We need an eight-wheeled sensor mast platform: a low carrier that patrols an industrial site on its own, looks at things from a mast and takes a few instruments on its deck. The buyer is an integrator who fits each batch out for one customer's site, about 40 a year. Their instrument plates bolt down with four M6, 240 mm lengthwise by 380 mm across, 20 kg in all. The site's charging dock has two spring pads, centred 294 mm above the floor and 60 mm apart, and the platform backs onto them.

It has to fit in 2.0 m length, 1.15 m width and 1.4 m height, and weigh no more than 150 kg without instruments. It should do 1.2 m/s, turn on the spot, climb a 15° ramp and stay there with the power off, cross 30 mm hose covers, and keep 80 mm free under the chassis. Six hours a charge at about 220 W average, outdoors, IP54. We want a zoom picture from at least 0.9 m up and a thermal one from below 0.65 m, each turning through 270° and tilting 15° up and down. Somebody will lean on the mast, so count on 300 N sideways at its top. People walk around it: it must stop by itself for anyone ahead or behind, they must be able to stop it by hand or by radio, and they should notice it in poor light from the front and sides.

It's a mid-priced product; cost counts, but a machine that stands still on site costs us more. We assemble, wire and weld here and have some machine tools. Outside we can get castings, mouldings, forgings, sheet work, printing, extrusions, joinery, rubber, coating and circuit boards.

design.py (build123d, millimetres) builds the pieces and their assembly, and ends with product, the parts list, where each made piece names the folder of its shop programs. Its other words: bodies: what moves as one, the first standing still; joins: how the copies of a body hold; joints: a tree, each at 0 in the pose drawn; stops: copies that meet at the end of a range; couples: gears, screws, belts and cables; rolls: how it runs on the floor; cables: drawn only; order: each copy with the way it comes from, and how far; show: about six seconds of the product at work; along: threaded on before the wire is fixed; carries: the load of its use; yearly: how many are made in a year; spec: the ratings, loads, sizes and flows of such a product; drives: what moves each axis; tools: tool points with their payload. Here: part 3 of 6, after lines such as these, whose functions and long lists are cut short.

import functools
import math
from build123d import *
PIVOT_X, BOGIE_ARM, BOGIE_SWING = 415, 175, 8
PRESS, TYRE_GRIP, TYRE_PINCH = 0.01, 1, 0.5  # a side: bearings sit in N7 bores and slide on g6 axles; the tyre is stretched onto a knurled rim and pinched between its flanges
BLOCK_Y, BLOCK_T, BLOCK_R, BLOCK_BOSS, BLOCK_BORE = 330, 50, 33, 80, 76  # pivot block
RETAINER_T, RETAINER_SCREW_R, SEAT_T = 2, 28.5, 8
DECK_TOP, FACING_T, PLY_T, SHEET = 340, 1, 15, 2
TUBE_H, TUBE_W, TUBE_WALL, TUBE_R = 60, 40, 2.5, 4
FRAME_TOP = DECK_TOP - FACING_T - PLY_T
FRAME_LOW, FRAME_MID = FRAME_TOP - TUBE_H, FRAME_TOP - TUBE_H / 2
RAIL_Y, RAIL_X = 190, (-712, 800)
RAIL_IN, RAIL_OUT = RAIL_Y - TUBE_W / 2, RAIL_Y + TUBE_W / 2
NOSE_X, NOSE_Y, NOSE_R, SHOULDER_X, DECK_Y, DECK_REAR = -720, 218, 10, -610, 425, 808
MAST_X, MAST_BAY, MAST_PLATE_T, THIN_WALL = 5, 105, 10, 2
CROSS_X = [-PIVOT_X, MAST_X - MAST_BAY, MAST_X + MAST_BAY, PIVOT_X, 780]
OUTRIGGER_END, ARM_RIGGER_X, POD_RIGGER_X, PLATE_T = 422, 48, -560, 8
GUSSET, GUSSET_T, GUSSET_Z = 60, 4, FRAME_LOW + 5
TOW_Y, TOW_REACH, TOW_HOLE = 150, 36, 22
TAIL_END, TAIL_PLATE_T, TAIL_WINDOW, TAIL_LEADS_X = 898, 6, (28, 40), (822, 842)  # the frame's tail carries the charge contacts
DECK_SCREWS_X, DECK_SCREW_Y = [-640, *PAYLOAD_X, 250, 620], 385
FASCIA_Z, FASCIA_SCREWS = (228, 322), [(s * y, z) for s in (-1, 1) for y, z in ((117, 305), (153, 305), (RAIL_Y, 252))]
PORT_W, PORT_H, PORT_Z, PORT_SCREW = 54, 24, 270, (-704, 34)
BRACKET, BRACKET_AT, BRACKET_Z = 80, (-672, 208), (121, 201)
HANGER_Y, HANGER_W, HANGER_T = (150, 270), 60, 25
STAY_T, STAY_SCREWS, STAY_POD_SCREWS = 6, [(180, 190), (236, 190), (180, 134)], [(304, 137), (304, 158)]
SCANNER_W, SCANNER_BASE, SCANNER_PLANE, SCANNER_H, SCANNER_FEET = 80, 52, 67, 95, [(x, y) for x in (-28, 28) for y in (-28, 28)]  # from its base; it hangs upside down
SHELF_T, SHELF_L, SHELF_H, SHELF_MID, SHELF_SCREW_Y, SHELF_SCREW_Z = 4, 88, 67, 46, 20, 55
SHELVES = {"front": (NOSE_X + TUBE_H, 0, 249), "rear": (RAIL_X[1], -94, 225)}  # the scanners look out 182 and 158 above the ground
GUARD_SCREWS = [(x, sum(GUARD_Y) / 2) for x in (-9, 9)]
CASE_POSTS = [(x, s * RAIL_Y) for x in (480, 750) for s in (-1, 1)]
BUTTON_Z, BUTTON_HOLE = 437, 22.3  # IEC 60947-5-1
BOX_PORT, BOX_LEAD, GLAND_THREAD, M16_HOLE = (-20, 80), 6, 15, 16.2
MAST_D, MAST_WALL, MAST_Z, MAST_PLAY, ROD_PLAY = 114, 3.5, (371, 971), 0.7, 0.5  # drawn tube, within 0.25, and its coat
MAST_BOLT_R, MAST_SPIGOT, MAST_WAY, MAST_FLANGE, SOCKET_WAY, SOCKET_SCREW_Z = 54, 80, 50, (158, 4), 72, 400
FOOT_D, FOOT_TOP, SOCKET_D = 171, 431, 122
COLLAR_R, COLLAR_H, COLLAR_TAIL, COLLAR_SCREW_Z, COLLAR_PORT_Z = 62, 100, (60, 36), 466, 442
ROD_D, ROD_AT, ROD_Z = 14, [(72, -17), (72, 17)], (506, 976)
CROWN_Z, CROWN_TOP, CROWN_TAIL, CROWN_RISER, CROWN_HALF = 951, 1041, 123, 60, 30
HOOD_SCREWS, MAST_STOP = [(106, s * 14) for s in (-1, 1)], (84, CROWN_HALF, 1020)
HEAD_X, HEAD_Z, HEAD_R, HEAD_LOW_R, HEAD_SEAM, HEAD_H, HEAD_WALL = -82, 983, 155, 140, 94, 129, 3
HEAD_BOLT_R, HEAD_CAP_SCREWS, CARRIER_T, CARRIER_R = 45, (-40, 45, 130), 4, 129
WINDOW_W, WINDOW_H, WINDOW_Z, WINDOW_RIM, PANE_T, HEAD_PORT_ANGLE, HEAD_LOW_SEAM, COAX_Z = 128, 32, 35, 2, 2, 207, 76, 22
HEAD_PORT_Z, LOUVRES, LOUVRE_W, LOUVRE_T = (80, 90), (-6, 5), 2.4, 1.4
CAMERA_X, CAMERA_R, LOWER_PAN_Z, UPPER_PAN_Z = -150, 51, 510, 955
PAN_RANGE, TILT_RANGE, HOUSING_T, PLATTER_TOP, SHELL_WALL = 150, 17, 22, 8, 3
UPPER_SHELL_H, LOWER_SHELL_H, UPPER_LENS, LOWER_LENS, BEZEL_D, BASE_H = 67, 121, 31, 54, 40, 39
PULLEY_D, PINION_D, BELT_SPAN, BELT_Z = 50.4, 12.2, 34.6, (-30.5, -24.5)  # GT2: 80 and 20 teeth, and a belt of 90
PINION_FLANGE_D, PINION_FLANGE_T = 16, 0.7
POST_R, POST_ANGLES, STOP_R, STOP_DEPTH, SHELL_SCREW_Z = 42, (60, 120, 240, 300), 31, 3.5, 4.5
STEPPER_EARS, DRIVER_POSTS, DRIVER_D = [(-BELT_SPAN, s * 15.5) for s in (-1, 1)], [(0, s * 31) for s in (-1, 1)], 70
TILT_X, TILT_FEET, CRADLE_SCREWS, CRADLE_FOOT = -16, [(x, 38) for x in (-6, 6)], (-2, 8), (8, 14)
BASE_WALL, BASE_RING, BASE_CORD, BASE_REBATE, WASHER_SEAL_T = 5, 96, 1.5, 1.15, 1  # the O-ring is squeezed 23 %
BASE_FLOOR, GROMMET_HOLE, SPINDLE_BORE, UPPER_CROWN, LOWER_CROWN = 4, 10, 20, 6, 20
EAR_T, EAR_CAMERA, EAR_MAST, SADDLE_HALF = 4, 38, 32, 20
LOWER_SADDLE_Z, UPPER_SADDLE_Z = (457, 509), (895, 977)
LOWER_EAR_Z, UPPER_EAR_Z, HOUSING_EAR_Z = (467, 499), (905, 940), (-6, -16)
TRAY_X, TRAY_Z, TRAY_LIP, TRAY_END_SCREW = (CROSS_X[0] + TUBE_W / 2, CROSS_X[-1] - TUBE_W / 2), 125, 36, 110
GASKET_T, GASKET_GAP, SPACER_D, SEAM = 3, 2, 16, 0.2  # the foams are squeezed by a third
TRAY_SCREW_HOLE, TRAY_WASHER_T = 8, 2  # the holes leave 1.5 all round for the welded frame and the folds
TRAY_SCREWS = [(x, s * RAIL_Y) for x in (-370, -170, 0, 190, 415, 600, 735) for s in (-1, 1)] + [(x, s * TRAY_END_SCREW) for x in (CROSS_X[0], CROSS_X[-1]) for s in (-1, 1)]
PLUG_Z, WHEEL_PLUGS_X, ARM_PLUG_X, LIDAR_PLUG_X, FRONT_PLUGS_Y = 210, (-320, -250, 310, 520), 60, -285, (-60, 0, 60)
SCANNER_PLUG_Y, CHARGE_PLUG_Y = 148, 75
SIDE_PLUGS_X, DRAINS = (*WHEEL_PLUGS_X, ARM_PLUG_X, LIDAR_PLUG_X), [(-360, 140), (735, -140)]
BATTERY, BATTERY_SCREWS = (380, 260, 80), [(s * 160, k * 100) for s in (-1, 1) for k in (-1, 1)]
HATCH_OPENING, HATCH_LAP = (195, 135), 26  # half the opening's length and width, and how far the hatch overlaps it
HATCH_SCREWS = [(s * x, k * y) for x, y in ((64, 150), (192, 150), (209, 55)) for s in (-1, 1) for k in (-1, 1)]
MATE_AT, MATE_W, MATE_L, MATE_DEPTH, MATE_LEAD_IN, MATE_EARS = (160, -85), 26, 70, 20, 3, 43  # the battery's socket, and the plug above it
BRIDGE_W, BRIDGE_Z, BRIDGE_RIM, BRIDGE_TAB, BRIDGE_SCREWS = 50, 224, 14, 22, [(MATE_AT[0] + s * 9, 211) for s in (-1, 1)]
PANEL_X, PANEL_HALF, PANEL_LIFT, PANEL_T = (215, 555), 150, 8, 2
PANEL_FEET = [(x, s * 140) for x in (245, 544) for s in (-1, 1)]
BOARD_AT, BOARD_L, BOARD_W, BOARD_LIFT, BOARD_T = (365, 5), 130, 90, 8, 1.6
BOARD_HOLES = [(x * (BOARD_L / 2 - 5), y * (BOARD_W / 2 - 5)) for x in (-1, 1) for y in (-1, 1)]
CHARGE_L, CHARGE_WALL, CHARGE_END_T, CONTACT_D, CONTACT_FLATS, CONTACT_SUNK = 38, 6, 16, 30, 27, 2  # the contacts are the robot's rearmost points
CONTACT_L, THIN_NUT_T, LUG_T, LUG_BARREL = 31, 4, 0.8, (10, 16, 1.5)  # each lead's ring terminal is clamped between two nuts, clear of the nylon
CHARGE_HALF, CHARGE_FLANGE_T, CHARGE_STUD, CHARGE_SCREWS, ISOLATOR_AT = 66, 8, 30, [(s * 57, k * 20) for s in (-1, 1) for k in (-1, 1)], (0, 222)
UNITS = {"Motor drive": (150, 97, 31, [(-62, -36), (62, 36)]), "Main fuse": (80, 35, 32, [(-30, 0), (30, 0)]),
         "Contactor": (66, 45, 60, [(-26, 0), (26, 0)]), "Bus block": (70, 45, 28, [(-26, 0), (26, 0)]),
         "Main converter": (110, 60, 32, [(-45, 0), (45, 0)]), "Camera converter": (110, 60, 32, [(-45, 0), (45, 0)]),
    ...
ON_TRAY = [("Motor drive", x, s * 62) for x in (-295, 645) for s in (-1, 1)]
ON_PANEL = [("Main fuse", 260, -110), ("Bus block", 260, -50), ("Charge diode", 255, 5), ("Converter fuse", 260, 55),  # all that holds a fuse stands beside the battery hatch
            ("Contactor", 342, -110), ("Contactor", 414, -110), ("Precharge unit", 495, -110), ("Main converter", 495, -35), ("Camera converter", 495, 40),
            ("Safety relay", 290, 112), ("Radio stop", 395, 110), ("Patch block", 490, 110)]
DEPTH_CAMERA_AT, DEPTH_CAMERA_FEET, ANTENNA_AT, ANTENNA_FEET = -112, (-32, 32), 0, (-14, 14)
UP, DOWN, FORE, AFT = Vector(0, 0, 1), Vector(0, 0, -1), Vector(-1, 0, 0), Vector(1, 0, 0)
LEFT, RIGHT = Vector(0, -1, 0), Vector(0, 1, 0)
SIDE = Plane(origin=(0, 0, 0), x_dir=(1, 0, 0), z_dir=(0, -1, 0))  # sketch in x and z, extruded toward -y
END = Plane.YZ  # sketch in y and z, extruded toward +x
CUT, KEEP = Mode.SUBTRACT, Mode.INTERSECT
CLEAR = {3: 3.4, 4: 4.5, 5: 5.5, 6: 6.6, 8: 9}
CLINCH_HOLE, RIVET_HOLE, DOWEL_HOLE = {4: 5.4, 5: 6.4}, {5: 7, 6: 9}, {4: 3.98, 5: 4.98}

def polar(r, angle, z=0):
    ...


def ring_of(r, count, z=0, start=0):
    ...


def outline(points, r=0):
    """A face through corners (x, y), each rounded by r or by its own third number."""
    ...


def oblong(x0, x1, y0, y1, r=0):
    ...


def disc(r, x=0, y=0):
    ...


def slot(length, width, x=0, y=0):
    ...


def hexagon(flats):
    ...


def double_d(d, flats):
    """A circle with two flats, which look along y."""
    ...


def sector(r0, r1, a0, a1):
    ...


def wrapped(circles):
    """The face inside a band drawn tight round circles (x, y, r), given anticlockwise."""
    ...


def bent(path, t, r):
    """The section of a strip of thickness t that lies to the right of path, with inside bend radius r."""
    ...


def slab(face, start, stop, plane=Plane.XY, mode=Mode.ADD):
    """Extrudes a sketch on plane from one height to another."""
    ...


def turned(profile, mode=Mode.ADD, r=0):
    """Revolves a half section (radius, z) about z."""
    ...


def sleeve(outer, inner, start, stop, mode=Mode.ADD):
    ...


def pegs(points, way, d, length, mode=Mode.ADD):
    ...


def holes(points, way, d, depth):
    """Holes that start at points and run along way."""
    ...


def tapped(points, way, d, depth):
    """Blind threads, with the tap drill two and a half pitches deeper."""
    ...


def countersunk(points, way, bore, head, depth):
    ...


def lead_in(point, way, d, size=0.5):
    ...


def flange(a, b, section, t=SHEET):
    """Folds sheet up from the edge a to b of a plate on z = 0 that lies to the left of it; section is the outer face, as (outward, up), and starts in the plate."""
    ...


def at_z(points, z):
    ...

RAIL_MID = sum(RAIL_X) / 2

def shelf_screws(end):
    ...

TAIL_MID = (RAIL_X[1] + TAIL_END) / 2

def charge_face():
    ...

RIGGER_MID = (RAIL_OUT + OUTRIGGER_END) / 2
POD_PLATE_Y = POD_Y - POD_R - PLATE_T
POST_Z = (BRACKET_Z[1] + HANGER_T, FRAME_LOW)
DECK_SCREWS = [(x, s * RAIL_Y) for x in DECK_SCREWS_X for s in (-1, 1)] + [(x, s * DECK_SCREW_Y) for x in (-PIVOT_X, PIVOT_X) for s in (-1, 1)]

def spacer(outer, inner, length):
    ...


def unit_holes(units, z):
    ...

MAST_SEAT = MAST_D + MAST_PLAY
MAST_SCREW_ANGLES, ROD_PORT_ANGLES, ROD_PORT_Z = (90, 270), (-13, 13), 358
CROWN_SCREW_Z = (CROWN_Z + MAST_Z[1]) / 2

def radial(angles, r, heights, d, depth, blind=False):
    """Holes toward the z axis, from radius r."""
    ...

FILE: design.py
def make_mast_foot():
    r, top = FOOT_D / 2, FOOT_TOP - 0.2
    with BuildPart() as part:
        turned([(80, DECK_TOP), (82.5, DECK_TOP), (82.5, 355), (r, 358), (r, top, 3), (SOCKET_D / 2 + 0.4, top), (SOCKET_D / 2 + 0.4, top - 3), (r - 3, top - 3), (r - 3, 360), (80, 357)])
        holes(at_z(ROD_AT, top), DOWN, 10, 3)
    return part.part


def make_mast_tube():
    r = MAST_D / 2
    with BuildPart() as part:
        sleeve(MAST_D, MAST_D - 2 * MAST_WALL, *MAST_Z)
        radial(MAST_SCREW_ANGLES, r, [SOCKET_SCREW_Z, COLLAR_SCREW_Z, CROWN_SCREW_Z], 4, 6)
        radial([180 - EAR_MAST, 180 + EAR_MAST], r, UPPER_EAR_Z, 4, 6)
        radial([180], r, [COLLAR_PORT_Z], GROMMET_HOLE, 6)
    return part.part


def rod_seats(z, way, depth, reach):
    holes(at_z(ROD_AT, z), way, ROD_D + ROD_PLAY, depth)
    holes(at_z(ROD_AT, z), way, 10, reach)


def make_mast_collar():
    top = FOOT_TOP + COLLAR_H
    with BuildPart() as part:
        slab(wrapped([(0, 0, COLLAR_R), (COLLAR_TAIL[0], 0, COLLAR_TAIL[1])]), FOOT_TOP, top)
        holes([(0, 0, FOOT_TOP)], UP, MAST_SEAT, COLLAR_H)
        lead_in((0, 0, FOOT_TOP), UP, MAST_SEAT, 1)
        rod_seats(top, DOWN, top - ROD_Z[0], COLLAR_H)
        radial(MAST_SCREW_ANGLES, COLLAR_R, [COLLAR_SCREW_Z], CLEAR[4], 7)
        radial([180 - EAR_MAST, 180 + EAR_MAST], COLLAR_R, LOWER_EAR_Z, 4, 7)
        radial([180], COLLAR_R, [COLLAR_PORT_Z], GROMMET_HOLE, 7)
        radial([140, 220], COLLAR_R, [515], 3.4, 2)
    return part.part


def make_grommet():
    return spacer(GROMMET_HOLE + 0.8, 4, 11)


def make_mast_rod():
    return spacer(ROD_D, ROD_D - 2 * THIN_WALL, ROD_Z[1] - ROD_Z[0])


HEAD_BOLTS, HEAD_DOWEL = ring_of(HEAD_BOLT_R, 4, start=45), polar(HEAD_BOLT_R, 180)


def tail_face(start, inset=0):
    x, h, c = CROWN_TAIL - inset, CROWN_HALF - inset, 12 - inset / 2
    return outline([(start, -h), (x - c, -h), (x, c - h), (x, h - c), (x - c, h), (start, h)])

def make_mast_crown():
    with BuildPart() as part:
        slab(disc(COLLAR_R), CROWN_Z, HEAD_Z)
        slab(tail_face(40), CROWN_Z, HEAD_Z)
        fillet([e for e in part.edges().filter_by(Axis.Z) if abs(abs(e.center().Y) - CROWN_HALF) < 0.1 and e.center().X < COLLAR_R], 9)
        holes([(0, 0, CROWN_Z)], UP, MAST_SEAT, MAST_Z[1] - CROWN_Z)
        lead_in((0, 0, CROWN_Z), UP, MAST_SEAT, 1)
        holes([(0, 0, HEAD_Z)], DOWN, MAST_WAY, HEAD_Z - MAST_Z[1])
        rod_seats(CROWN_Z, UP, ROD_Z[1] - CROWN_Z, HEAD_Z - CROWN_Z)
        holes([p + UP * HEAD_Z for p in HEAD_BOLTS], DOWN, 6, HEAD_Z - MAST_Z[1])
        holes([HEAD_DOWEL + UP * HEAD_Z], DOWN, DOWEL_HOLE[5], HEAD_Z - MAST_Z[1])
        holes(at_z(HOOD_SCREWS, HEAD_Z), DOWN, 4.5, HEAD_Z - MAST_Z[1])
        holes(at_z(HOOD_SCREWS, CROWN_Z), UP, 9, MAST_Z[1] - CROWN_Z)
        radial(MAST_SCREW_ANGLES, COLLAR_R, [CROWN_SCREW_Z], CLEAR[4], 7)
    return part.part


def make_cable_hood():
    """Leads the coax from the back of the head into one mast rod, and the lead of its stop button into the other."""
    with BuildPart() as part:  # parted from the crown so that both can be hollowed
        slab(tail_face(CROWN_RISER), HEAD_Z, CROWN_TOP)
        slab(tail_face(CROWN_RISER + 3, 3), HEAD_Z, CROWN_TOP - 3, mode=CUT)
        pegs(at_z(HOOD_SCREWS, HEAD_Z), UP, 11, CROWN_TOP - HEAD_Z - 1)
        holes(at_z(HOOD_SCREWS, HEAD_Z), UP, 3.3, 16)
        holes([(CROWN_RISER, 0, HEAD_Z + COAX_Z)], AFT, GROMMET_HOLE, 3)
        holes([MAST_STOP], LEFT, BUTTON_HOLE + 0.2, 3)
    return part.part


# ================================================================ Head: origin in the middle of its underside
HEAD_MAST, HEAD_CAMERA = Vector(MAST_X - HEAD_X, 0, 0), Vector(CAMERA_X - HEAD_X, 0, 0)
PAN_POSTS = [polar(POST_R, a) for a in POST_ANGLES]


def head_floor_holes(z0, z1):
    holes([HEAD_MAST + UP * z0], UP, MAST_WAY, z1 - z0)
    holes([HEAD_MAST + p + UP * z0 for p in HEAD_BOLTS], UP, CLEAR[6], z1 - z0)
    holes([HEAD_MAST + HEAD_DOWEL + UP * z0], UP, 5.2, z1 - z0)
    holes([HEAD_CAMERA + p + UP * z0 for p in PAN_POSTS], UP, CLEAR[4], z1 - z0)
    slab(disc(DRIVER_D / 2 + 1, HEAD_CAMERA.X), z0, z1, mode=CUT)
    slab(oblong(HEAD_CAMERA.X - 44, HEAD_CAMERA.X, -21, 21, 6), z0, z1, mode=CUT)


HEAD_PORT = Plane(origin=polar(HEAD_R, HEAD_PORT_ANGLE), x_dir=polar(1, HEAD_PORT_ANGLE + 90), z_dir=polar(1, HEAD_PORT_ANGLE))


def head_port(mode):
    """Lets sound and air through the bowl's wall."""
    low, top = HEAD_PORT_Z
    slab(outline([(-17, top), (-9, low), (15, low), (9, top)], 1.5), -10, 1, HEAD_PORT, mode)


def port_louvres():
    low, top = HEAD_PORT_Z[0] - 1, HEAD_PORT_Z[1] + 1
    with BuildPart() as part:
        for u in LOUVRES:
            slab(outline([(u + 3, low), (u + 3 + LOUVRE_W, low), (u - 4 + LOUVRE_W, top), (u - 4, top)]), -5, 1, HEAD_PORT)
        sleeve(2 * HEAD_R, 2 * (HEAD_R - LOUVRE_T), low, top, KEEP)
    return part.part


def make_port_felt():
    with BuildPart() as part:
        sleeve(2 * HEAD_R - 3, 2 * (HEAD_R - HEAD_WALL), 0, HEAD_SEAM)
        head_port(KEEP)
    return part.part


def make_head_bowl():
    r, low, w, boss = HEAD_R, HEAD_LOW_R, HEAD_WALL, UPPER_PAN_Z + HOUSING_T - HEAD_Z
    louvres = port_louvres()
    with BuildPart() as rim:
        sleeve(2 * low + 2, 2 * low - 1.6, 0, HEAD_SEAM)
        slab(slot(WINDOW_W + 2 * WINDOW_RIM, WINDOW_H + 2 * WINDOW_RIM, 0, WINDOW_Z), -r, -100, END, KEEP)
    with BuildPart() as part:
        turned([(0, 0), (low - 7, 0, 6), (low, 15, 6), (low, 56, 3), (r, 71, 8), (r, HEAD_SEAM), (r - w - 0.3, HEAD_SEAM), (r - w - 0.3, HEAD_SEAM + 14), (r - 2 * w, HEAD_SEAM + 14), (r - 2 * w, HEAD_SEAM - 3),
                (r - w, HEAD_SEAM - 6), (r - w, 72, 5), (low - w, 57, 6), (low - w, 16, 3), (low - 8.5, w, 3), (0, w)])
        slab(disc(CAMERA_R, HEAD_CAMERA.X), boss, 0)
        head_floor_holes(boss, w)
        slab(slot(WINDOW_W, WINDOW_H, 0, WINDOW_Z), -r, -100, END, CUT)
        add(rim.part, mode=CUT)
        sleeve(2 * r + 2, 2 * r - 1.2, HEAD_LOW_SEAM - 0.5, HEAD_LOW_SEAM + 0.5, CUT)
        for angle in (90, 180, 270):
            holes([HEAD_CAMERA + polar(CAMERA_R, angle, boss + 2)], -polar(1, angle), 7, 2.5)
        head_port(CUT)
        add(louvres)
        add(Solid.make_box(2, 1.2, 18, Plane(origin=polar(r - 0.8, HEAD_PORT_ANGLE - 16, 76), x_dir=polar(1, HEAD_PORT_ANGLE - 16), z_dir=UP)), mode=CUT)
        for angle in HEAD_CAP_SCREWS:
            pegs([polar(r - w - 1, angle, HEAD_SEAM + 8)], -polar(1, angle), 8, 8)
        radial(HEAD_CAP_SCREWS, r - w, [HEAD_SEAM + 8], 2.3, 10)
        holes([(low, 0, COAX_Z)], FORE, GROMMET_HOLE, 6)
    return part.part


def make_head_cap():
    r, w, rim = HEAD_R, HEAD_WALL, HEAD_H - 13
    with BuildPart() as part:
        turned([(0, HEAD_H), (114, HEAD_H - 1, 80), (r, rim, 2), (r, HEAD_SEAM + 0.8), (r - 0.8, HEAD_SEAM), (r - w, HEAD_SEAM), (r - w, rim - 2), (113.5, HEAD_H - 4, 77), (0, HEAD_H - w)])
        rib = outline([(-144, rim), (144, rim), (144, rim + 1.5), (112, HEAD_H - w), (0, HEAD_H - 1.5), (-112, HEAD_H - w), (-144, rim + 1.5)])
        for angle in (0, 60, 120):
            slab(rib, -w / 2, w / 2, SIDE.rotated((0, 0, angle)))
        radial(HEAD_CAP_SCREWS, r, [HEAD_SEAM + 8], 3.4, 4)
    return part.part


PANE_ANGLE = 58


def make_head_window():
    """Lies on the inside of the bowl's wall."""
    r, half = HEAD_LOW_R - HEAD_WALL - 0.05, math.radians(PANE_ANGLE / 2)
    tip, leg = -r / math.cos(half), r * math.tan(half) + 2.5
    ends = [(tip + leg * math.sin(half), s * leg * math.cos(half)) for s in (-1, 1)]
    with BuildPart() as part:
        slab(bent([ends[0], (tip, 0), ends[1]], PANE_T, r - PANE_T), WINDOW_Z - WINDOW_H / 2 - 2, WINDOW_Z + WINDOW_H / 2 + 3)
    return part.part


HEAD_UNIT_FEET = [(DEPTH_CAMERA_AT + 4, y) for y in DEPTH_CAMERA_FEET] + [(ANTENNA_AT, y) for y in ANTENNA_FEET]


def make_head_carrier():
    with BuildPart() as part:
        slab(wrapped([(HEAD_MAST.X, 0, 54), (HEAD_CAMERA.X, 0, 61)]), 0, CARRIER_T)
        slab(disc(CARRIER_R), 0, CARRIER_T, mode=KEEP)  # it lies within the bowl's flat floor
        head_floor_holes(0, CARRIER_T)
        countersunk(at_z(HEAD_UNIT_FEET, 0), UP, CLEAR[3], 6.8, CARRIER_T)
    return part.part


def make_depth_camera():
    z = WINDOW_Z - HEAD_WALL - CARRIER_T
    with BuildPart() as part:
        slab(slot(84, 22, 0, z), -14, 10, END)
        pegs([(-14, y, z) for y in (-28, 0, 28)], FORE, 12, 1.5)
        pegs([(4, y, 0) for y in DEPTH_CAMERA_FEET], UP, 7, z - 8)
        holes([(4, y, 0) for y in DEPTH_CAMERA_FEET], UP, 3, 8)
    return part.part


def make_satellite_antenna():
    with BuildPart() as part:
        turned([(0, 0), (19, 0), (19, 10), (9, 14), (9, 78), (50, 82), (50, 92), (30, 106, 20), (0, 106)])
        holes([(0, y, 0) for y in ANTENNA_FEET], UP, 3, 8)
    return part.part


# ================================================================ Cameras: origin in the pan housing's face, z toward the turret, lens toward -x
def make_pan_housing():
    r, t = CAMERA_R, HOUSING_T
    with BuildPart() as part:  # two 6806 bearings and a 32 x 42 seal
        turned([(19.5, -t), (r - 0.5, -t), (r, 0.5 - t), (r, -0.5), (r - 0.5, 0), (21.5, 0), (21.02, -0.5), (21.02, -19), (19.5, -19)])
        holes([(-BELT_SPAN, 0, -t)], UP, 25, 19)  # the motor slides in it to tension the belt
        tapped(at_z(STEPPER_EARS + DRIVER_POSTS, -t), UP, 3, 10)
        tapped([p + DOWN * t for p in PAN_POSTS], UP, 4, 10)
        holes([(STOP_R, 0, 0)], DOWN, DOWEL_HOLE[4], t)
        radial([-EAR_CAMERA, EAR_CAMERA], r, HOUSING_EAR_Z, 4, 7, blind=True)
    return part.part


SHELL_SCREW_ANGLES = (60, 180, 300)


def stop_groove():
    with BuildSketch() as sketch:
        SlotArc(Edge.make_three_point_arc(*(polar(STOP_R, k * PAN_RANGE) for k in (-1, 0, 1))), 5)
    return sketch.face()


def make_pan_spindle():
    r = CAMERA_R - SHELL_WALL - 0.05
    with BuildPart() as part:  # the shell goes on its rim with sealing grease
        turned([(SPINDLE_BORE / 2, -40), (14.5, -40), (15 + PRESS / 2, -39.5), (15 + PRESS / 2, -5), (16, -5), (16, 1), (r, 1), (r, PLATTER_TOP - 0.5), (r - 0.5, PLATTER_TOP),
                (SPINDLE_BORE / 2, PLATTER_TOP)])
        slab(stop_groove(), 1, 1 + STOP_DEPTH, mode=CUT)
        countersunk(at_z(TILT_FEET, 1), UP, CLEAR[3], 6.8, PLATTER_TOP)
        radial(SHELL_SCREW_ANGLES, r, [SHELL_SCREW_Z], 3, 6, blind=True)
    return part.part


def camera_shell(height, lens, crown, seams, disc_t):
    r, inner = CAMERA_R, CAMERA_R - SHELL_WALL
    grooves = [p for z in seams for p in ((r, z - 0.5), (r - 0.6, z - 0.5), (r - 0.6, z + 0.5), (r, z + 0.5))]
    with BuildPart() as part:
        turned([(inner, 1), (r - 0.5, 1), (r, 1.5), *grooves, (r, height - disc_t, crown), (r - crown - 2, height - disc_t), (r - crown - 3, height), (0, height), (0, height - SHELL_WALL), (inner - crown * 0.8, height - SHELL_WALL), (inner, height - SHELL_WALL - crown * 0.8)])
        holes([(-r, 0, lens)], AFT, BEZEL_D + 0.1, 12)
        radial(SHELL_SCREW_ANGLES, r, [SHELL_SCREW_Z], CLEAR[3], 4)
    return part.part


def make_upper_shell():
    with BuildPart() as part:
        add(camera_shell(UPPER_SHELL_H, UPPER_LENS, UPPER_CROWN, [], 0))
        radial([140], CAMERA_R, [UPPER_LENS], 2.5, 1)
    return part.part


def make_lower_shell():
    return camera_shell(LOWER_SHELL_H, LOWER_LENS, LOWER_CROWN, [19, 97], 1)


def make_camera_base():
    r, top, low, rebate = CAMERA_R, -HOUSING_T, -HOUSING_T - BASE_H, BASE_RING / 2 + BASE_CORD + 0.3
    with BuildPart() as part:
        turned([(GROMMET_HOLE / 2, low), (r - 4, low), (r - 1.5, low + 4), (r - 1.5, low + 14), (r, low + 16), (r, top), (rebate, top), (rebate, top - BASE_REBATE), (r - BASE_WALL, top - BASE_REBATE),
                (r - BASE_WALL, low + BASE_FLOOR), (GROMMET_HOLE / 2, low + BASE_FLOOR)])
        holes([p + UP * low for p in PAN_POSTS], UP, CLEAR[4], BASE_FLOOR)
    return part.part


def make_base_ring():
    with BuildPart() as part:
        Torus((BASE_RING + BASE_CORD) / 2, BASE_CORD / 2)
    return part.part


def make_sealing_washer():
    with BuildPart() as part:  # its lip stands proud of its ring on both sides, and is squeezed 20 %
        sleeve(8, 4, -WASHER_SEAL_T / 8, WASHER_SEAL_T * 9 / 8)
    return part.part


def make_lens_bezel():
    r = BEZEL_D / 2
    with BuildPart() as part:
        turned([(16, 0), (r, 0), (r, 6.5), (r - 0.5, 7), (18.5, 7), (17.05, 5), (17.05, 2), (16, 2)])
    return part.part


def make_lens_window():
    with BuildPart() as part:
        slab(disc(17), 0, 2)
    return part.part


def make_thermal_window():
    return make_lens_window()


def saddle(z0, z1, mast_r, camera_z, mast_z, camera_screws, mast_screws, marks):
    """Reaches from the camera, at the origin, to the mast, with ears that lie on both."""
    span = MAST_X - CAMERA_X
    on_mast = Plane(origin=(span, 0, 0), x_dir=FORE, z_dir=UP)
    with BuildPart() as part:
        slab(oblong(40, span - 45, -SADDLE_HALF, SADDLE_HALF), z0, z1)
        slab(sector(CAMERA_R, CAMERA_R + EAR_T, -EAR_CAMERA - 8, EAR_CAMERA + 8), *camera_z)
        slab(sector(mast_r, mast_r + EAR_T, -EAR_MAST - 7, EAR_MAST + 7), *mast_z, on_mast)
        slab(disc(CAMERA_R), z0, z1, mode=CUT)
        slab(disc(mast_r, span), z0, z1, mode=CUT)
        for r, x, (low, top) in ((CAMERA_R, 0, camera_z), (mast_r, span, mast_z)):
            roots = [e for e in part.edges().filter_by(Axis.Z) if abs(abs(e.center().Y) - SADDLE_HALF) < 0.01 and abs(math.hypot(e.center().X - x, SADDLE_HALF) - r - EAR_T) < 0.01]
            fillet(roots, 8.5)
        radial([-EAR_CAMERA, EAR_CAMERA], CAMERA_R + EAR_T, camera_screws, CLEAR[4], EAR_T + 1)
        for angle in (180 - EAR_MAST, 180 + EAR_MAST):
            holes([AFT * span + polar(mast_r + EAR_T, angle, z) for z in mast_screws], -polar(1, angle), CLEAR[4], EAR_T + 1)
        for s in (-1, 1):
            holes([(74, s * SADDLE_HALF, z) for z in marks], LEFT * s, 4.5, 3)
    return part.part


def make_lower_saddle():
    z = LOWER_SADDLE_Z
    return saddle(*z, COLLAR_R, z, z, [LOWER_PAN_Z + k for k in HOUSING_EAR_Z], LOWER_EAR_Z, (478, 488))


def make_upper_saddle():
    z = UPPER_SADDLE_Z
    with BuildPart() as part:
        add(saddle(*z, MAST_D / 2, z, z, [UPPER_PAN_Z - k for k in HOUSING_EAR_Z], UPPER_EAR_Z, (902, 944)))
        slab(oblong(0, CAMERA_R + 6, -50, 50), z[0], UPPER_PAN_Z + 0.5, mode=CUT)  # clear of the turret
        slab(oblong(MAST_X - CAMERA_X - COLLAR_R - 2, 150, -50, 50), CROWN_Z - 1, z[1], mode=CUT)  # clear of the crown
    return part.part


def make_pan_seal():
    return spacer(42.2, 32, 4)


def make_pan_stepper():
    with BuildPart() as part:
        slab(disc(12, -BELT_SPAN), -HOUSING_T, -3.5)
        slab(slot(8, 39, -BELT_SPAN), -HOUSING_T - 1, -HOUSING_T)
        for x, y in STEPPER_EARS:
            slab(slot(CLEAR[3] + 1, CLEAR[3], x, y), -HOUSING_T - 1, -HOUSING_T, mode=CUT)
        holes([(-BELT_SPAN, 0, -HOUSING_T - 1)], UP, 5.1, 9)
    return part.part


def make_stepper_shaft():
    with BuildPart() as part:
        slab(disc(2.5, -BELT_SPAN), -32, -14.1)
        slab(oblong(-BELT_SPAN - 3, -BELT_SPAN + 3, 2, 3), -32, -23.5, mode=CUT)
    return part.part


def d_face(d, flat, x):
    """A bore for a shaft with a flat."""
    return disc(d / 2, x).intersect(oblong(x - d, x + d, -d, flat)).faces()[0]


def make_pan_pinion():
    with BuildPart() as part:
        slab(disc(PINION_D / 2, -BELT_SPAN), BELT_Z[0] - 1, BELT_Z[1] + 1)
        for z in (BELT_Z[0] - 1, BELT_Z[1] + 1 - PINION_FLANGE_T):  # they keep the belt on
            slab(disc(PINION_FLANGE_D / 2, -BELT_SPAN), z, z + PINION_FLANGE_T)
        slab(d_face(5 - 4 * PRESS, 2, -BELT_SPAN), -32, -23, mode=CUT)
    return part.part


def make_pan_pulley():
    with BuildPart() as part:
        turned([(15.02, -19), (16.7, -19), (16.7, BELT_Z[1] + 1), (PULLEY_D / 2, BELT_Z[1] + 1), (PULLEY_D / 2, BELT_Z[0] - 0.5), (21, BELT_Z[0] - 0.5), (21, -37), (15.02, -37)])
        radial([0], 21, [-34], 3, 7)
    return part.part


def make_pan_belt():
    with BuildPart() as part:  # belt and pulleys are drawn without their teeth
        for grow, mode in ((1.2, Mode.ADD), (0, CUT)):
            slab(wrapped([(0, 0, PULLEY_D / 2 + grow), (-BELT_SPAN, 0, PINION_D / 2 + grow)]), *BELT_Z, mode=mode)
    return part.part


def make_pan_encoder_ring():
    return spacer(38, 30.06, 3)


def make_camera_driver():
    with BuildPart() as part:
        sleeve(DRIVER_D, 20, -43.6, -42)
        pegs(at_z(DRIVER_POSTS, -42), UP, 5.6, 42 - HOUSING_T)
        slab(oblong(14, 20, -3, 3), -42, -40.8)
        slab(oblong(-28, -18, -10, 10), -48, -43.6)
        holes(at_z(DRIVER_POSTS, -43.6), UP, CLEAR[3], 43.6 - HOUSING_T)
    return part.part


TILT_DROP = UPPER_LENS - PLATTER_TOP


def make_tilt_motor():
    """Origin on the lens's axis."""
    with BuildPart() as part:
        slab(slot(38, 12, -5, 36), -TILT_DROP, 10)
        pegs([(0, 36, 10)], UP, 11, 14)
        holes(at_z(TILT_FEET, -TILT_DROP), UP, 3, 8)
        holes([(TILT_X, 30, 0)], RIGHT, 4.1, 9)
    return part.part


def make_tilt_shaft():
    with BuildPart() as part:
        pegs([(TILT_X, 19, 0)], RIGHT, 4, 19.9)
        slab(oblong(TILT_X - 3, TILT_X + 3, 19, 29), 1.5, 3, mode=CUT)
    return part.part


def make_tilt_riser():
    with BuildPart() as part:
        slab(outline([(-33, 15), (1, 15), (10, 30), (10, 42), (-10, 42), (-33, 23)], 1.5), 0, LOWER_LENS - UPPER_LENS)
        holes(at_z(TILT_FEET, 0), UP, CLEAR[3], LOWER_LENS - UPPER_LENS)
    return part.part


def make_tilt_cradle():
    """Its two feet land flat on the platter, or on the riser, at the ends of the tilt."""
    tilt = math.radians(TILT_RANGE)
    sole = [(x, (x * math.sin(tilt) - TILT_DROP) / math.cos(tilt)) for x in CRADLE_FOOT]
    with BuildPart() as part:
        slab(oblong(TILT_X - 8, 14, -9, 9, 4), -20, -17, SIDE)
        slab(outline([(TILT_X + s * x, z) for s in (1, -1) for x, z in [(8, -4), *sole[::-1]][::s]]), -20, -17, SIDE)
        pegs([(TILT_X, 20, 0)], RIGHT, 12, 9)
        slab(d_face(4.2, 1.6, TILT_X), -29, -19, SIDE, CUT)
        holes([(x, 17, 0) for x in CRADLE_SCREWS], RIGHT, CLEAR[3], 3)
    return part.part


def make_zoom_camera():
    with BuildPart() as part:
        slab(oblong(-17, 17, -13, 13, 2), -30, 15, END)
        pegs([(-30, 0, 0)], FORE, 22, 10)
        holes([(-40, 0, 0)], AFT, 16, 1.5)
        holes([(x, 17, 0) for x in CRADLE_SCREWS], LEFT, 3, 7)
    return part.part


def make_thermal_camera():
    return make_zoom_camera()


# ================================================================ Belly tray, in the product's x and y
TRAY_H = FRAME_LOW - GASKET_GAP - TRAY_Z
END_PLUGS_Y = (*FRONT_PLUGS_Y, SCANNER_PLUG_Y), (-SCANNER_PLUG_Y, CHARGE_PLUG_Y)


def hatch_face(lap):
    x, y = (half + lap for half in HATCH_OPENING)
    return oblong(-x, x, -y, y, 6 + lap / 3)


def make_belly_tray():
    (x0, x1), y, b = TRAY_X, RAIL_IN, 2 * SHEET
    wall, z = [(-b - 0.5, 0), (0, 0), (0, TRAY_H - SHEET), (TRAY_LIP, TRAY_H - SHEET)], PLUG_Z - TRAY_Z
    with BuildPart() as part:
        slab(oblong(x0 + b, x1 - b, b - y, y - b), 0, SHEET)
        corners = [((x0 + b, -y), (x1 - b, -y)), ((x1, b - y), (x1, y - b)), ((x1 - b, y), (x0 + b, y)), ((x0, y - b), (x0, b - y))]
        for a, c in corners:
            flange(a, c, wall)
        for s, x in ((-1, x0), (1, x1)):  # walls and lips run on to meet; the corners are then welded tight and their bend reliefs filled
            for k in (-1, 1):
                slab(oblong(x - s * b, x, k * (y - SHEET), k * y), b + 1, TRAY_H - b - 1)
                slab(oblong(x - s * b, x + s * TRAY_LIP, k * (y + b + 1), k * (y + TRAY_LIP)), TRAY_H - SHEET, TRAY_H)
                slab(oblong(x - s * SHEET, x, k * (y - b), k * (y - SHEET - SEAM)), b + 1, TRAY_H - b - 1)
                slab(oblong(x + s * (b + 1), x + s * TRAY_LIP, k * (y - b), k * (y + b + 1 - SEAM)), TRAY_H - SHEET, TRAY_H)
        holes(at_z(TRAY_SCREWS, TRAY_H), DOWN, TRAY_SCREW_HOLE, SHEET)
        holes([(x, -y, z) for x in SIDE_PLUGS_X], RIGHT, M16_HOLE, 2 * y)
        holes([(x0, v, z) for v in END_PLUGS_Y[0]], AFT, M16_HOLE, SHEET)
        holes([(x1, v, z) for v in END_PLUGS_Y[1]], FORE, M16_HOLE, SHEET)
        holes([(x, -y, v - TRAY_Z) for x, v in BRIDGE_SCREWS], RIGHT, CLEAR[4], 2 * y)
        holes([(x1, ISOLATOR_AT[0], ISOLATOR_AT[1] - TRAY_Z)], FORE, BUTTON_HOLE, SHEET)
        holes(unit_holes(ON_TRAY, 0) + at_z(PANEL_FEET, 0), UP, CLEAR[4], SHEET)
        holes(at_z(DRAINS, 0), UP, M16_HOLE, SHEET)
        holes(at_z(HATCH_SCREWS, 0), UP, CLINCH_HOLE[5], SHEET)
        slab(hatch_face(0), 0, SHEET, mode=CUT)
    return part.part


def make_tray_gasket():
    (x0, x1), y = TRAY_X, RAIL_IN
    with BuildPart() as part:
        slab(oblong(x0 - TRAY_LIP, x1 + TRAY_LIP, -y - TRAY_LIP, y + TRAY_LIP, 8), 0, GASKET_T)
        slab(oblong(x0 - 5, x1 + 5, -y - 5, y + 5, 3), 0, GASKET_T, mode=CUT)
        holes(at_z(TRAY_SCREWS, 0), UP, SPACER_D, GASKET_T)
    return part.part


def make_gasket_spacer():
    return spacer(SPACER_D, 5.3, GASKET_GAP)


def mate_face(grow=0):
    x, y = MATE_AT
    return oblong(x - MATE_W / 2 - grow, x + MATE_W / 2 + grow, y - MATE_L / 2 - grow, y + MATE_L / 2 + grow, 5 + grow)


MATE_SCREWS = [(MATE_AT[0], MATE_AT[1] + s * MATE_EARS) for s in (-1, 1)]


def make_battery():
    """It has no leads: its contacts lie deep in a socket, and are dead until the plug bridges their pilot."""
    length, width, height = BATTERY
    with BuildPart() as part:
        slab(oblong(-width / 2, width / 2, 0, height, 4), -length / 2, length / 2, END)
        slab(mate_face(), height - MATE_DEPTH - 2, height, mode=CUT)
        chamfer(part.faces().sort_by(Axis.Z)[-1].inner_wires()[0].edges(), MATE_LEAD_IN)
        holes(at_z(BATTERY_SCREWS, 0), UP, 6, 12)
    return part.part


def make_battery_plug():
    """Origin in the bridge's top; its flange bears on the bridge from below as the battery is pushed up."""
    (x, y), tip = MATE_AT, TRAY_Z - GASKET_GAP + BATTERY[2] - MATE_DEPTH - BRIDGE_Z
    with BuildPart() as part:
        slab(mate_face(), tip, 14)
        chamfer(part.faces().sort_by(Axis.Z)[0].edges(), MATE_LEAD_IN)
        slab(oblong(x - MATE_W / 2 - 5, x + MATE_W / 2 + 5, y - MATE_EARS - 7, y + MATE_EARS + 7, 4), -SHEET - 8, -SHEET)
        holes(at_z(MATE_SCREWS, -SHEET), DOWN, 4, 8)
    return part.part


def make_plug_bridge():
    """A channel from wall to wall over the battery; its top lies on z = 0."""
    x0, x1, y, b = MATE_AT[0] - BRIDGE_W / 2, MATE_AT[0] + BRIDGE_W / 2, RAIL_IN - SHEET, 2 * SHEET
    rim, tab = ([(-b - 0.5, 0), (0, 0), (0, h)] for h in (BRIDGE_RIM, BRIDGE_TAB))
    with BuildPart() as part:
        slab(oblong(x0 + b, x1 - b, b - y, y - b), 0, SHEET)
        flange((x1, b - y), (x1, y - b), rim)
        flange((x0, y - b), (x0, b - y), rim)
        flange((x0 + b + 3, -y), (x1 - b - 3, -y), tab)
        flange((x1 - b - 3, y), (x0 + b + 3, y), tab)
        holes([(x, -y, BRIDGE_Z - z) for x, z in BRIDGE_SCREWS], RIGHT, CLINCH_HOLE[4], 2 * y)
        slab(mate_face(0.5), 0, SHEET, mode=CUT)
        holes(at_z(MATE_SCREWS, 0), UP, CLEAR[4], SHEET)
        mirror(about=Plane.XY, mode=Mode.REPLACE)
    return part.part


def make_battery_hatch():
    """The battery stands on it and comes down with it, off its plug; when it is clear of the tray, 43 are left beneath for a trolley."""
    with BuildPart() as part:
        slab(hatch_face(HATCH_LAP + 2), 0, SHEET)
        holes(at_z(HATCH_SCREWS, 0), UP, CLEAR[5], SHEET)
        holes(at_z(BATTERY_SCREWS, 0), UP, CLEAR[6], SHEET)
    return part.part


def make_hatch_gasket():
    with BuildPart() as part:
        slab(hatch_face(HATCH_LAP + 1) - hatch_face(0), 0, GASKET_T)
        holes(at_z(HATCH_SCREWS, 0), UP, SPACER_D, GASKET_T)
    return part.part


def make_drain_plug():
    with BuildPart() as part:
        slab(hexagon(20), 0, 6)
        sleeve(16, 10, -8, 0)
    return part.part


BOARD_FEET = [(BOARD_AT[0] + x, BOARD_AT[1] + y) for x, y in BOARD_HOLES]


def make_power_panel():
    with BuildPart() as part:
        slab(oblong(*PANEL_X, -PANEL_HALF, PANEL_HALF, 6), 0, PANEL_T)
        holes(unit_holes(ON_PANEL, 0), UP, CLEAR[4], PANEL_T)
        holes(at_z(PANEL_FEET, 0), UP, 7.1, PANEL_T)
        holes(at_z(BOARD_FEET, 0), UP, 4.2, PANEL_T)
        slab(oblong(BOARD_AT[0] - 50, BOARD_AT[0] + 50, BOARD_AT[1] - 50, BOARD_AT[1] + 50, 10), 0, PANEL_T, mode=CUT)  # air under the board
    return part.part


def make_supply_board():
    with BuildPart() as part:
        slab(oblong(-BOARD_L / 2, BOARD_L / 2, -BOARD_W / 2, BOARD_W / 2), 0, BOARD_T)
        holes(at_z(BOARD_HOLES, 0), UP, 3.2, BOARD_T)
    return part.part


def unit(name):
    """A boxed unit with a row of sockets on top."""
    length, width, height, feet = UNITS[name]
    with BuildPart() as part:
        slab(oblong(-length / 2, length / 2, -width / 2, width / 2, 3), 0, height - 6)
        slab(oblong(8 - length / 2, length / 2 - 8, -8, 8), height - 6, height)
        holes(at_z(feet, 0), UP, 4, 9)
    return part.part


def make_charge_block():
    """Insulates the contacts from the frame's tail, which takes them out beyond the enclosure and its stop buttons."""
    w, x, y, studs = CHARGE_WALL, CHARGE_STUD + CONTACT_D / 2 + 3, TAIL_WINDOW[1] / 2 + 4, [(s * CHARGE_STUD, 0, CHARGE_L) for s in (-1, 1)]
    with BuildPart() as part:
        slab(charge_face(), 0, CHARGE_FLANGE_T)
        slab(oblong(-x, x, -y, y, 10), 0, CHARGE_L)
        slab(oblong(w - x, x - w, w - y, y - w, 10 - w), 0, CHARGE_L - CHARGE_END_T, mode=CUT)
        holes(studs, DOWN, 8.6, CHARGE_END_T)
        holes(studs, DOWN, 10.5, CONTACT_SUNK + 9)
        for p in studs:  # the contacts' flats lie in these
            slab(double_d(CONTACT_D + 0.5, CONTACT_FLATS + 0.5), -CONTACT_SUNK, 0, Plane(origin=p), CUT)
        holes(at_z(CHARGE_SCREWS, 0), UP, CLEAR[5], CHARGE_FLANGE_T)
    return part.part


def make_charge_contact():
    r = CONTACT_D / 2
    with BuildPart() as part:
        turned([(0, -CONTACT_L), (3.2, -CONTACT_L), (4, 0.8 - CONTACT_L), (4, -8), (5, -8), (5, 0), (r, 0), (r, 3), (r - 2, 5), (0, 5)])
        for s in (-1, 1):
            slab(oblong(-r, r, s * CONTACT_FLATS / 2, s * r), 0, 5, mode=CUT)
    return part.part


def make_ring_terminal():
    start, end, z = LUG_BARREL
    with BuildPart() as part:
        slab(wrapped([(0, 0, 7), (start + 1, 0, 1.5)]), 0, LUG_T)
        pegs([(start, 0, z)], AFT, 4, end - start)
        holes([(0, 0, 0)], UP, 8.4, LUG_T)
    return part.part


def make_isolator():
    with BuildPart() as part:
        turned([(0, -24), (9, -24), (9, -12), (11, -12), (11, 0), (24, 0), (24, 16, 3), (0, 16)])
        slab(slot(44, 9), 16, 28)
    return part.part


def make_service_socket():
    with BuildPart() as part:
        slab(oblong(-42, 42, PORT_Z - 15, FRAME_TOP - TUBE_W), NOSE_X, NOSE_X + 30, END)
        slab(oblong(1 - PORT_W / 2, PORT_W / 2 - 1, PORT_Z - 11, PORT_Z + 11, 2), NOSE_X, NOSE_X + 14, END, CUT)
        for y in (-13, 13):
            slab(oblong(y - 7, y + 7, PORT_Z - 6, PORT_Z + 6), NOSE_X + 14, NOSE_X + 26, END, CUT)
        holes([(PORT_SCREW[0], s * PORT_SCREW[1], PORT_Z - 15) for s in (-1, 1)], UP, CLEAR[5], 30)
    return part.part


# ================================================================ Standard parts
HEADS = {"ISO4762": {3: (5.5, 3), 4: (7, 4), 5: (8.5, 5), 6: (10, 6), 8: (13, 8)}, "ISO7380": {3: (5.7, 1.65), 4: (7.6, 2.2), 5: (9.5, 2.75), 6: (10.5, 3.3)},
         "TAPPING": {2.9: (5.5, 2.4), 3.5: (6.6, 2.9), 4.2: (8, 3.5)}}
RIVET_PLAIN = TUBE_WALL + 1.2


def screw(kind):
    standard, size = kind.split()
    d, length = map(float, size.lstrip("M").split("x"))
    r = d / 2
    with BuildPart() as part:
        if standard == "ISO4026":
            turned([(0, -length), (r - 0.35, -length), (r, 0.35 - length), (r, 0), (0, 0)])
        elif standard == "ISO10642":
            turned([(0, -length), (r, -length), (r, -0.62 * d), (1.12 * d, 0), (0, 0)])
        else:
            across, high = HEADS[standard][d]
            tip = [(0.3, -length), (r, 0.8 * d - length)] if standard == "TAPPING" else [(r, -length)]
            crown = [(across / 2, high - 0.1 * d), (across / 2 - 0.1 * d, high)] if standard == "ISO4762" else [(across / 2, 0.3 * high), (across / 4, high)]
            turned([(0, -length), *tip, (r, 0), (across / 2, 0), *crown, (0, high)])
        top = part.part.bounding_box().max.Z
        slab(outline([tuple(p)[:2] for p in ring_of(0.3 * d, 6)]), top - 0.35 * d, top, mode=CUT)
    return part.part


def nut(d, flats, height, collar=0):
    with BuildPart() as part:
        slab(hexagon(flats), 0, height)
        slab(disc(0.45 * flats), 0, height + collar)
        holes([(0, 0, 0)], UP, d, height + collar)
    return part.part


def bearing_ring(bore, outside, width, outer):
    split = bore + 0.32 * (outside - bore)
    return spacer(outside, split + 0.6, width) if outer else spacer(split, bore, width)

def gland(d, flats, across, height, shank=8, lead=None):
    """Drawn shut on its lead."""
    bore = (lead or d / 2) / 2
    with BuildPart() as part:
        turned([(bore, -shank), (d / 2, -shank), (d / 2, 5.5), (across / 2, 5.5), (across / 2, height - 6), (d * 0.47, height), (bore, height)])
        slab(hexagon(flats), 0, 3.5)
        holes([(0, 0, 0)], UP, 2 * bore, 4)
    return part.part


def clinch_nut(d, across):
    with BuildPart() as part:
        turned([(d / 2, -0.9), (CLINCH_HOLE[d] / 2, -0.9), (CLINCH_HOLE[d] / 2, 0), (across / 2, 0), (across / 2, 2), (d / 2, 2)])
    return part.part


def rivet_nut(d):
    """As set: its head lies flush at z = 0, and its shank has folded behind the wall."""
    r = RIVET_HOLE[d] / 2
    with BuildPart() as part:
        turned([(r - 0.6, 0), (r + 0.6, 0), (r, -0.6), (r, -TUBE_WALL), (r + 1.2, -TUBE_WALL), (r + 1.2, -RIVET_PLAIN), (r, -RIVET_PLAIN), (r, -RIVET_PLAIN - d - 1), (d / 2, -RIVET_PLAIN - d - 1),
                (d / 2, -RIVET_PLAIN), (r - 0.6, -RIVET_PLAIN)])
    return part.part


def dowel(d, length):
    with BuildPart() as part:
        turned([(0, 0), (0.4 * d, 0), (d / 2, 0.1 * d), (d / 2, length - 0.1 * d), (0.4 * d, length), (0, length)])
    return part.part


# ================================================================ Where everything sits, what joins it, and the order of assembly
# Screws in metal go in with medium thread locker, which also keeps the wet out of their threads; those in plywood, and through the belly tray's floor and walls, with sealant.
places, bodies, joins, joints, drives, stops, couples, tyres = {}, {"chassis": []}, [], [], [], [], [], []
SCREW_NAMES = {"ISO4762": "Cap screw", "ISO7380": "Button screw", "ISO10642": "Countersunk screw", "ISO4026": "Set screw", "TAPPING": "Tapping screw"}
screw_kinds, HERE, SIDES = {}, Location(), {-1: "left", 1: "right"}


def seat(origin, z=UP, x=None):
    return Location(Plane(origin=Vector(origin), x_dir=x, z_dir=z))


def facing(s, x, y, z):
    """On side s, with z outward and y up."""
    return seat((x, s * y, z), RIGHT * s, FORE * s)


def flat(s, y0, y1, x=0, z=0):
    """For a piece drawn in the product's x and z that fills y0 to y1 on side s."""
    return seat((x, max(s * y0, s * y1), z), LEFT, AFT)


def point(at, p):
    return (at * Pos(Vector(p))).position


def toward(at, way):
    return point(at, way) - at.position


def numbers(v):
    return [round(k, 3) + 0 for k in Vector(v)]


def handed(name, s):
    return name if s > 0 else "Left " + name[0].lower() + name[1:]


def put(name, at, body="chassis"):
    places.setdefault(name, []).append(at)
    bodies.setdefault(body, []).append(f"{name}-{len(places[name])}")
    return bodies[body][-1]


def join(how, copy, *others):
    joins.extend([copy, other, how] for other in others)


def step(copies, way=None, travel=60, at=HERE):
    copies = [copies] if isinstance(copies, str) else list(copies)
    return {"put": copies} if way is None else {"put": copies, "from": numbers(toward(at, way)), "travel": travel}


def group(name, steps, way, travel, at=HERE):
    return [{"group": name, "steps": steps}, step("@" + name, way, travel, at)]


def fasten(kind, points, way, at=HERE, body="chassis"):
    """Screws whose heads bear at points and face way; gives their step."""
    standard, size = kind.split()
    name = f"{SCREW_NAMES[standard]} {size}"
    screw_kinds[name] = kind
    return step([put(name, at * seat(p, way), body) for p in points], way, float(size.split("x")[1]) + 4, at)


def fasten_round(kind, angles, r, heights, at, body="chassis"):
    return [fasten(kind, [polar(r, a, z) for z in heights], polar(1, a), at, body) for a in angles]


def clinch(sheet, points, way):
    """M4 nuts pressed into the face of a sheet that looks along way; gives their step."""
    nuts = [put("Small clinch nut", seat(p, way)) for p in points]
    join("press", sheet, *nuts)  # clinched
    return step(nuts, way, 12)


def rivet(d, tube, points, way):
    """Rivet nuts set in the face of a tube that looks along way; gives their step."""
    nuts = [put(f"Rivet nut M{d}", seat(p, way)) for p in points]
    for copy in nuts:
        join("stake", copy, tube)
    return step(nuts, way, 16)


def grommet(wall, at):
    copy = put("Grommet", at)
    join("press", copy, wall)
    return step(copy, DOWN, 20, at)


def dowels(piece, points, way, at=HERE):
    """Dowels pressed 9 deep into a face that looks along way; gives their step."""
    pins = [put("Dowel", at * seat(Vector(p) - way * 9, way)) for p in points]
    join("press", piece, *pins)
    return step(pins, way, 20, at)


def bearing(name, at, inner_body, outer_body, shaft, housing, seated="press"):
    """Without a shaft, the inner ring is a slip fit and is clamped. Glue is retaining compound."""
    rings = put(f"{name} inner ring", at, inner_body), put(f"{name} outer ring", at, outer_body)
    join("press", rings[0], *[shaft] * bool(shaft))
    join(seated, rings[1], housing)
    return rings


def weld_frame():
    """TIG welded in a jig and left as welded; the dowel holes and those for the tray and the pod stays are then drilled from templates, and the rivet nuts are set after coating."""
    rails = {s: put("Rail", Pos(RAIL_MID, s * RAIL_Y, FRAME_MID)) for s in SIDES}
    members = [put("Rear member" if x == CROSS_X[-1] else "Crossmember", seat((x, 0, FRAME_MID), UP, RIGHT)) for x in CROSS_X]
    nose = put("Nose member", seat((NOSE_X + TUBE_H / 2, 0, FRAME_TOP - TUBE_W / 2), UP, RIGHT))
    plate = put("Mast plate", Pos(MAST_X, 0, FRAME_TOP))
    for member in [*members, nose]:
        join("weld", member, *rails.values())
    join("weld", plate, *members[1:3])
    eyes = [put("Tow eye", flat(s, TOW_Y - PLATE_T, TOW_Y, RAIL_X[1], FRAME_MID)) for s in SIDES]
    tail, tail_plate = put("Tail tube", Pos(TAIL_MID, 0, FRAME_MID)), put("Tail plate", seat((TAIL_END, 0, FRAME_MID), AFT, RIGHT))
    join("weld", members[-1], *eyes, tail)
    join("weld", tail, tail_plate)
    steps = [step(rails[-1]), step([*members, nose], UP, 80), step(rails[1], RIGHT), step(plate, UP), step([*eyes, tail], AFT), step(tail_plate, AFT)]
    nuts = [rivet(5, member, [(x, y, FRAME_LOW) for x, y in TRAY_SCREWS if x == end], DOWN) for member, end in ((members[0], CROSS_X[0]), (members[-1], CROSS_X[-1]))]
    nuts += [rivet(5, nose, [(NOSE_X, y, z) for y, z in FASCIA_SCREWS if abs(y) < RAIL_IN], FORE), rivet(5, nose, [(PORT_SCREW[0], s * PORT_SCREW[1], FRAME_TOP - TUBE_W) for s in SIDES], DOWN)]
    nuts += [rivet(5, nose, shelf_screws("front"), AFT), rivet(5, members[-1], shelf_screws("rear"), AFT), *(grommet(tail, Pos(x, 0, FRAME_LOW - 4)) for x in TAIL_LEADS_X)]
    for s, rail in rails.items():
        out = RIGHT * s
        riggers = [put("Outrigger", seat((x, s * RIGGER_MID, FRAME_MID), UP, out)) for x in (-PIVOT_X, PIVOT_X, ARM_RIGGER_X)]
        riggers.append(put("Pod outrigger", seat((POD_RIGGER_X, s * (RAIL_OUT + POD_PLATE_Y) / 2, FRAME_MID), UP, out)))
        ends = [put("Outrigger cap", facing(s, x, OUTRIGGER_END, FRAME_MID)) for x in (-PIVOT_X, PIVOT_X)]
        ends += [put("Arm plate", flat(s, OUTRIGGER_END, OUTRIGGER_END + PLATE_T)), put("Pod plate", facing(s, POD_RIGGER_X, POD_PLATE_Y, FRAME_MID))]
        seats = [put("Pivot seat", Pos(x, s * (BLOCK_Y - BLOCK_T / 2), FRAME_LOW - SEAT_T)) for x in (-PIVOT_X, PIVOT_X)]
        post = put("Drop post", seat((NOSE_X + TUBE_H / 2, s * RAIL_Y, sum(POST_Z) / 2), FORE, UP))
        hanger = put("Bracket hanger", seat((BRACKET_AT[0] + (HANGER_W - BRACKET) / 2, s * sum(HANGER_Y) / 2, BRACKET_Z[1] + HANGER_T / 2), UP, RIGHT))
        block = put(handed("Bracket block", s), seat((BRACKET_AT[0], s * BRACKET_AT[1], sum(BRACKET_Z) / 2), FORE, UP))
        join("weld", rail, *riggers, post)
        join("weld", hanger, post, block)
        for rigger, piece in [*zip(riggers, ends), *zip(riggers, seats)]:
            join("weld", rigger, piece)
        gussets = []
        for rigger, x in zip(riggers, (-PIVOT_X, PIVOT_X)):
            for k in (-1, 1):
                gussets.append(put("Gusset", seat((x + k * TUBE_W / 2, s * RAIL_OUT, GUSSET_Z), UP, AFT * k if k == s else out)))
                join("weld", gussets[-1], rail, rigger)
        steps += [step(riggers, out), step(gussets, UP), step(ends, out), step([*seats, post], DOWN), step(hanger, DOWN), step(block, DOWN)]
        nuts += [rivet(6, rail, [(x, y, FRAME_TOP) for x, y in DECK_SCREWS + CASE_POSTS if y == s * RAIL_Y], UP), rivet(5, rail, [(x, y, FRAME_LOW) for x, y in TRAY_SCREWS if y == s * RAIL_Y], DOWN),
                 rivet(5, post, [(NOSE_X, y, z) for y, z in FASCIA_SCREWS if y == s * RAIL_Y], FORE), rivet(6, block, [(BRACKET_AT[0] - BRACKET / 2, s * y, z) for y, z in STAY_SCREWS], FORE)]
        plug = [(BRACKET_AT[0] - BRACKET / 2, s * sum(HANGER_Y) / 2, BRACKET_Z[1] + HANGER_T / 2)]  # a screw closes the jig's locating hole
        nuts += [rivet(6, hanger, plug, FORE), fasten("ISO7380 M6x12", plug, FORE)]
        for rigger, x in zip(riggers, (-PIVOT_X, PIVOT_X)):
            nuts += [rivet(6, rigger, [(x, s * DECK_SCREW_Y, FRAME_TOP)], UP), rivet(5, rigger, [(x + k, s * y, FRAME_LOW) for k, y in GUARD_SCREWS], DOWN)]
    return steps + nuts


def scanner_at(end):
    return Pos(SHELVES[end]) * seat((SHELF_MID, 0, 0), DOWN, FORE if end == "front" else AFT)


def fit_scanners():
    steps = []
    for end, corner in SHELVES.items():
        bench = [step(put("Scanner shelf", Pos(corner))), step(put("Safety scanner", scanner_at(end)), DOWN), fasten("ISO7380 M5x12", at_z(SCANNER_FEET, -SHELF_T), DOWN, scanner_at(end))]
        steps += [*group(f"{end} scanner", bench, DOWN, 120), fasten("ISO7380 M5x16", [Vector(p) + AFT * SHELF_T for p in shelf_screws(end)], AFT)]
    return steps
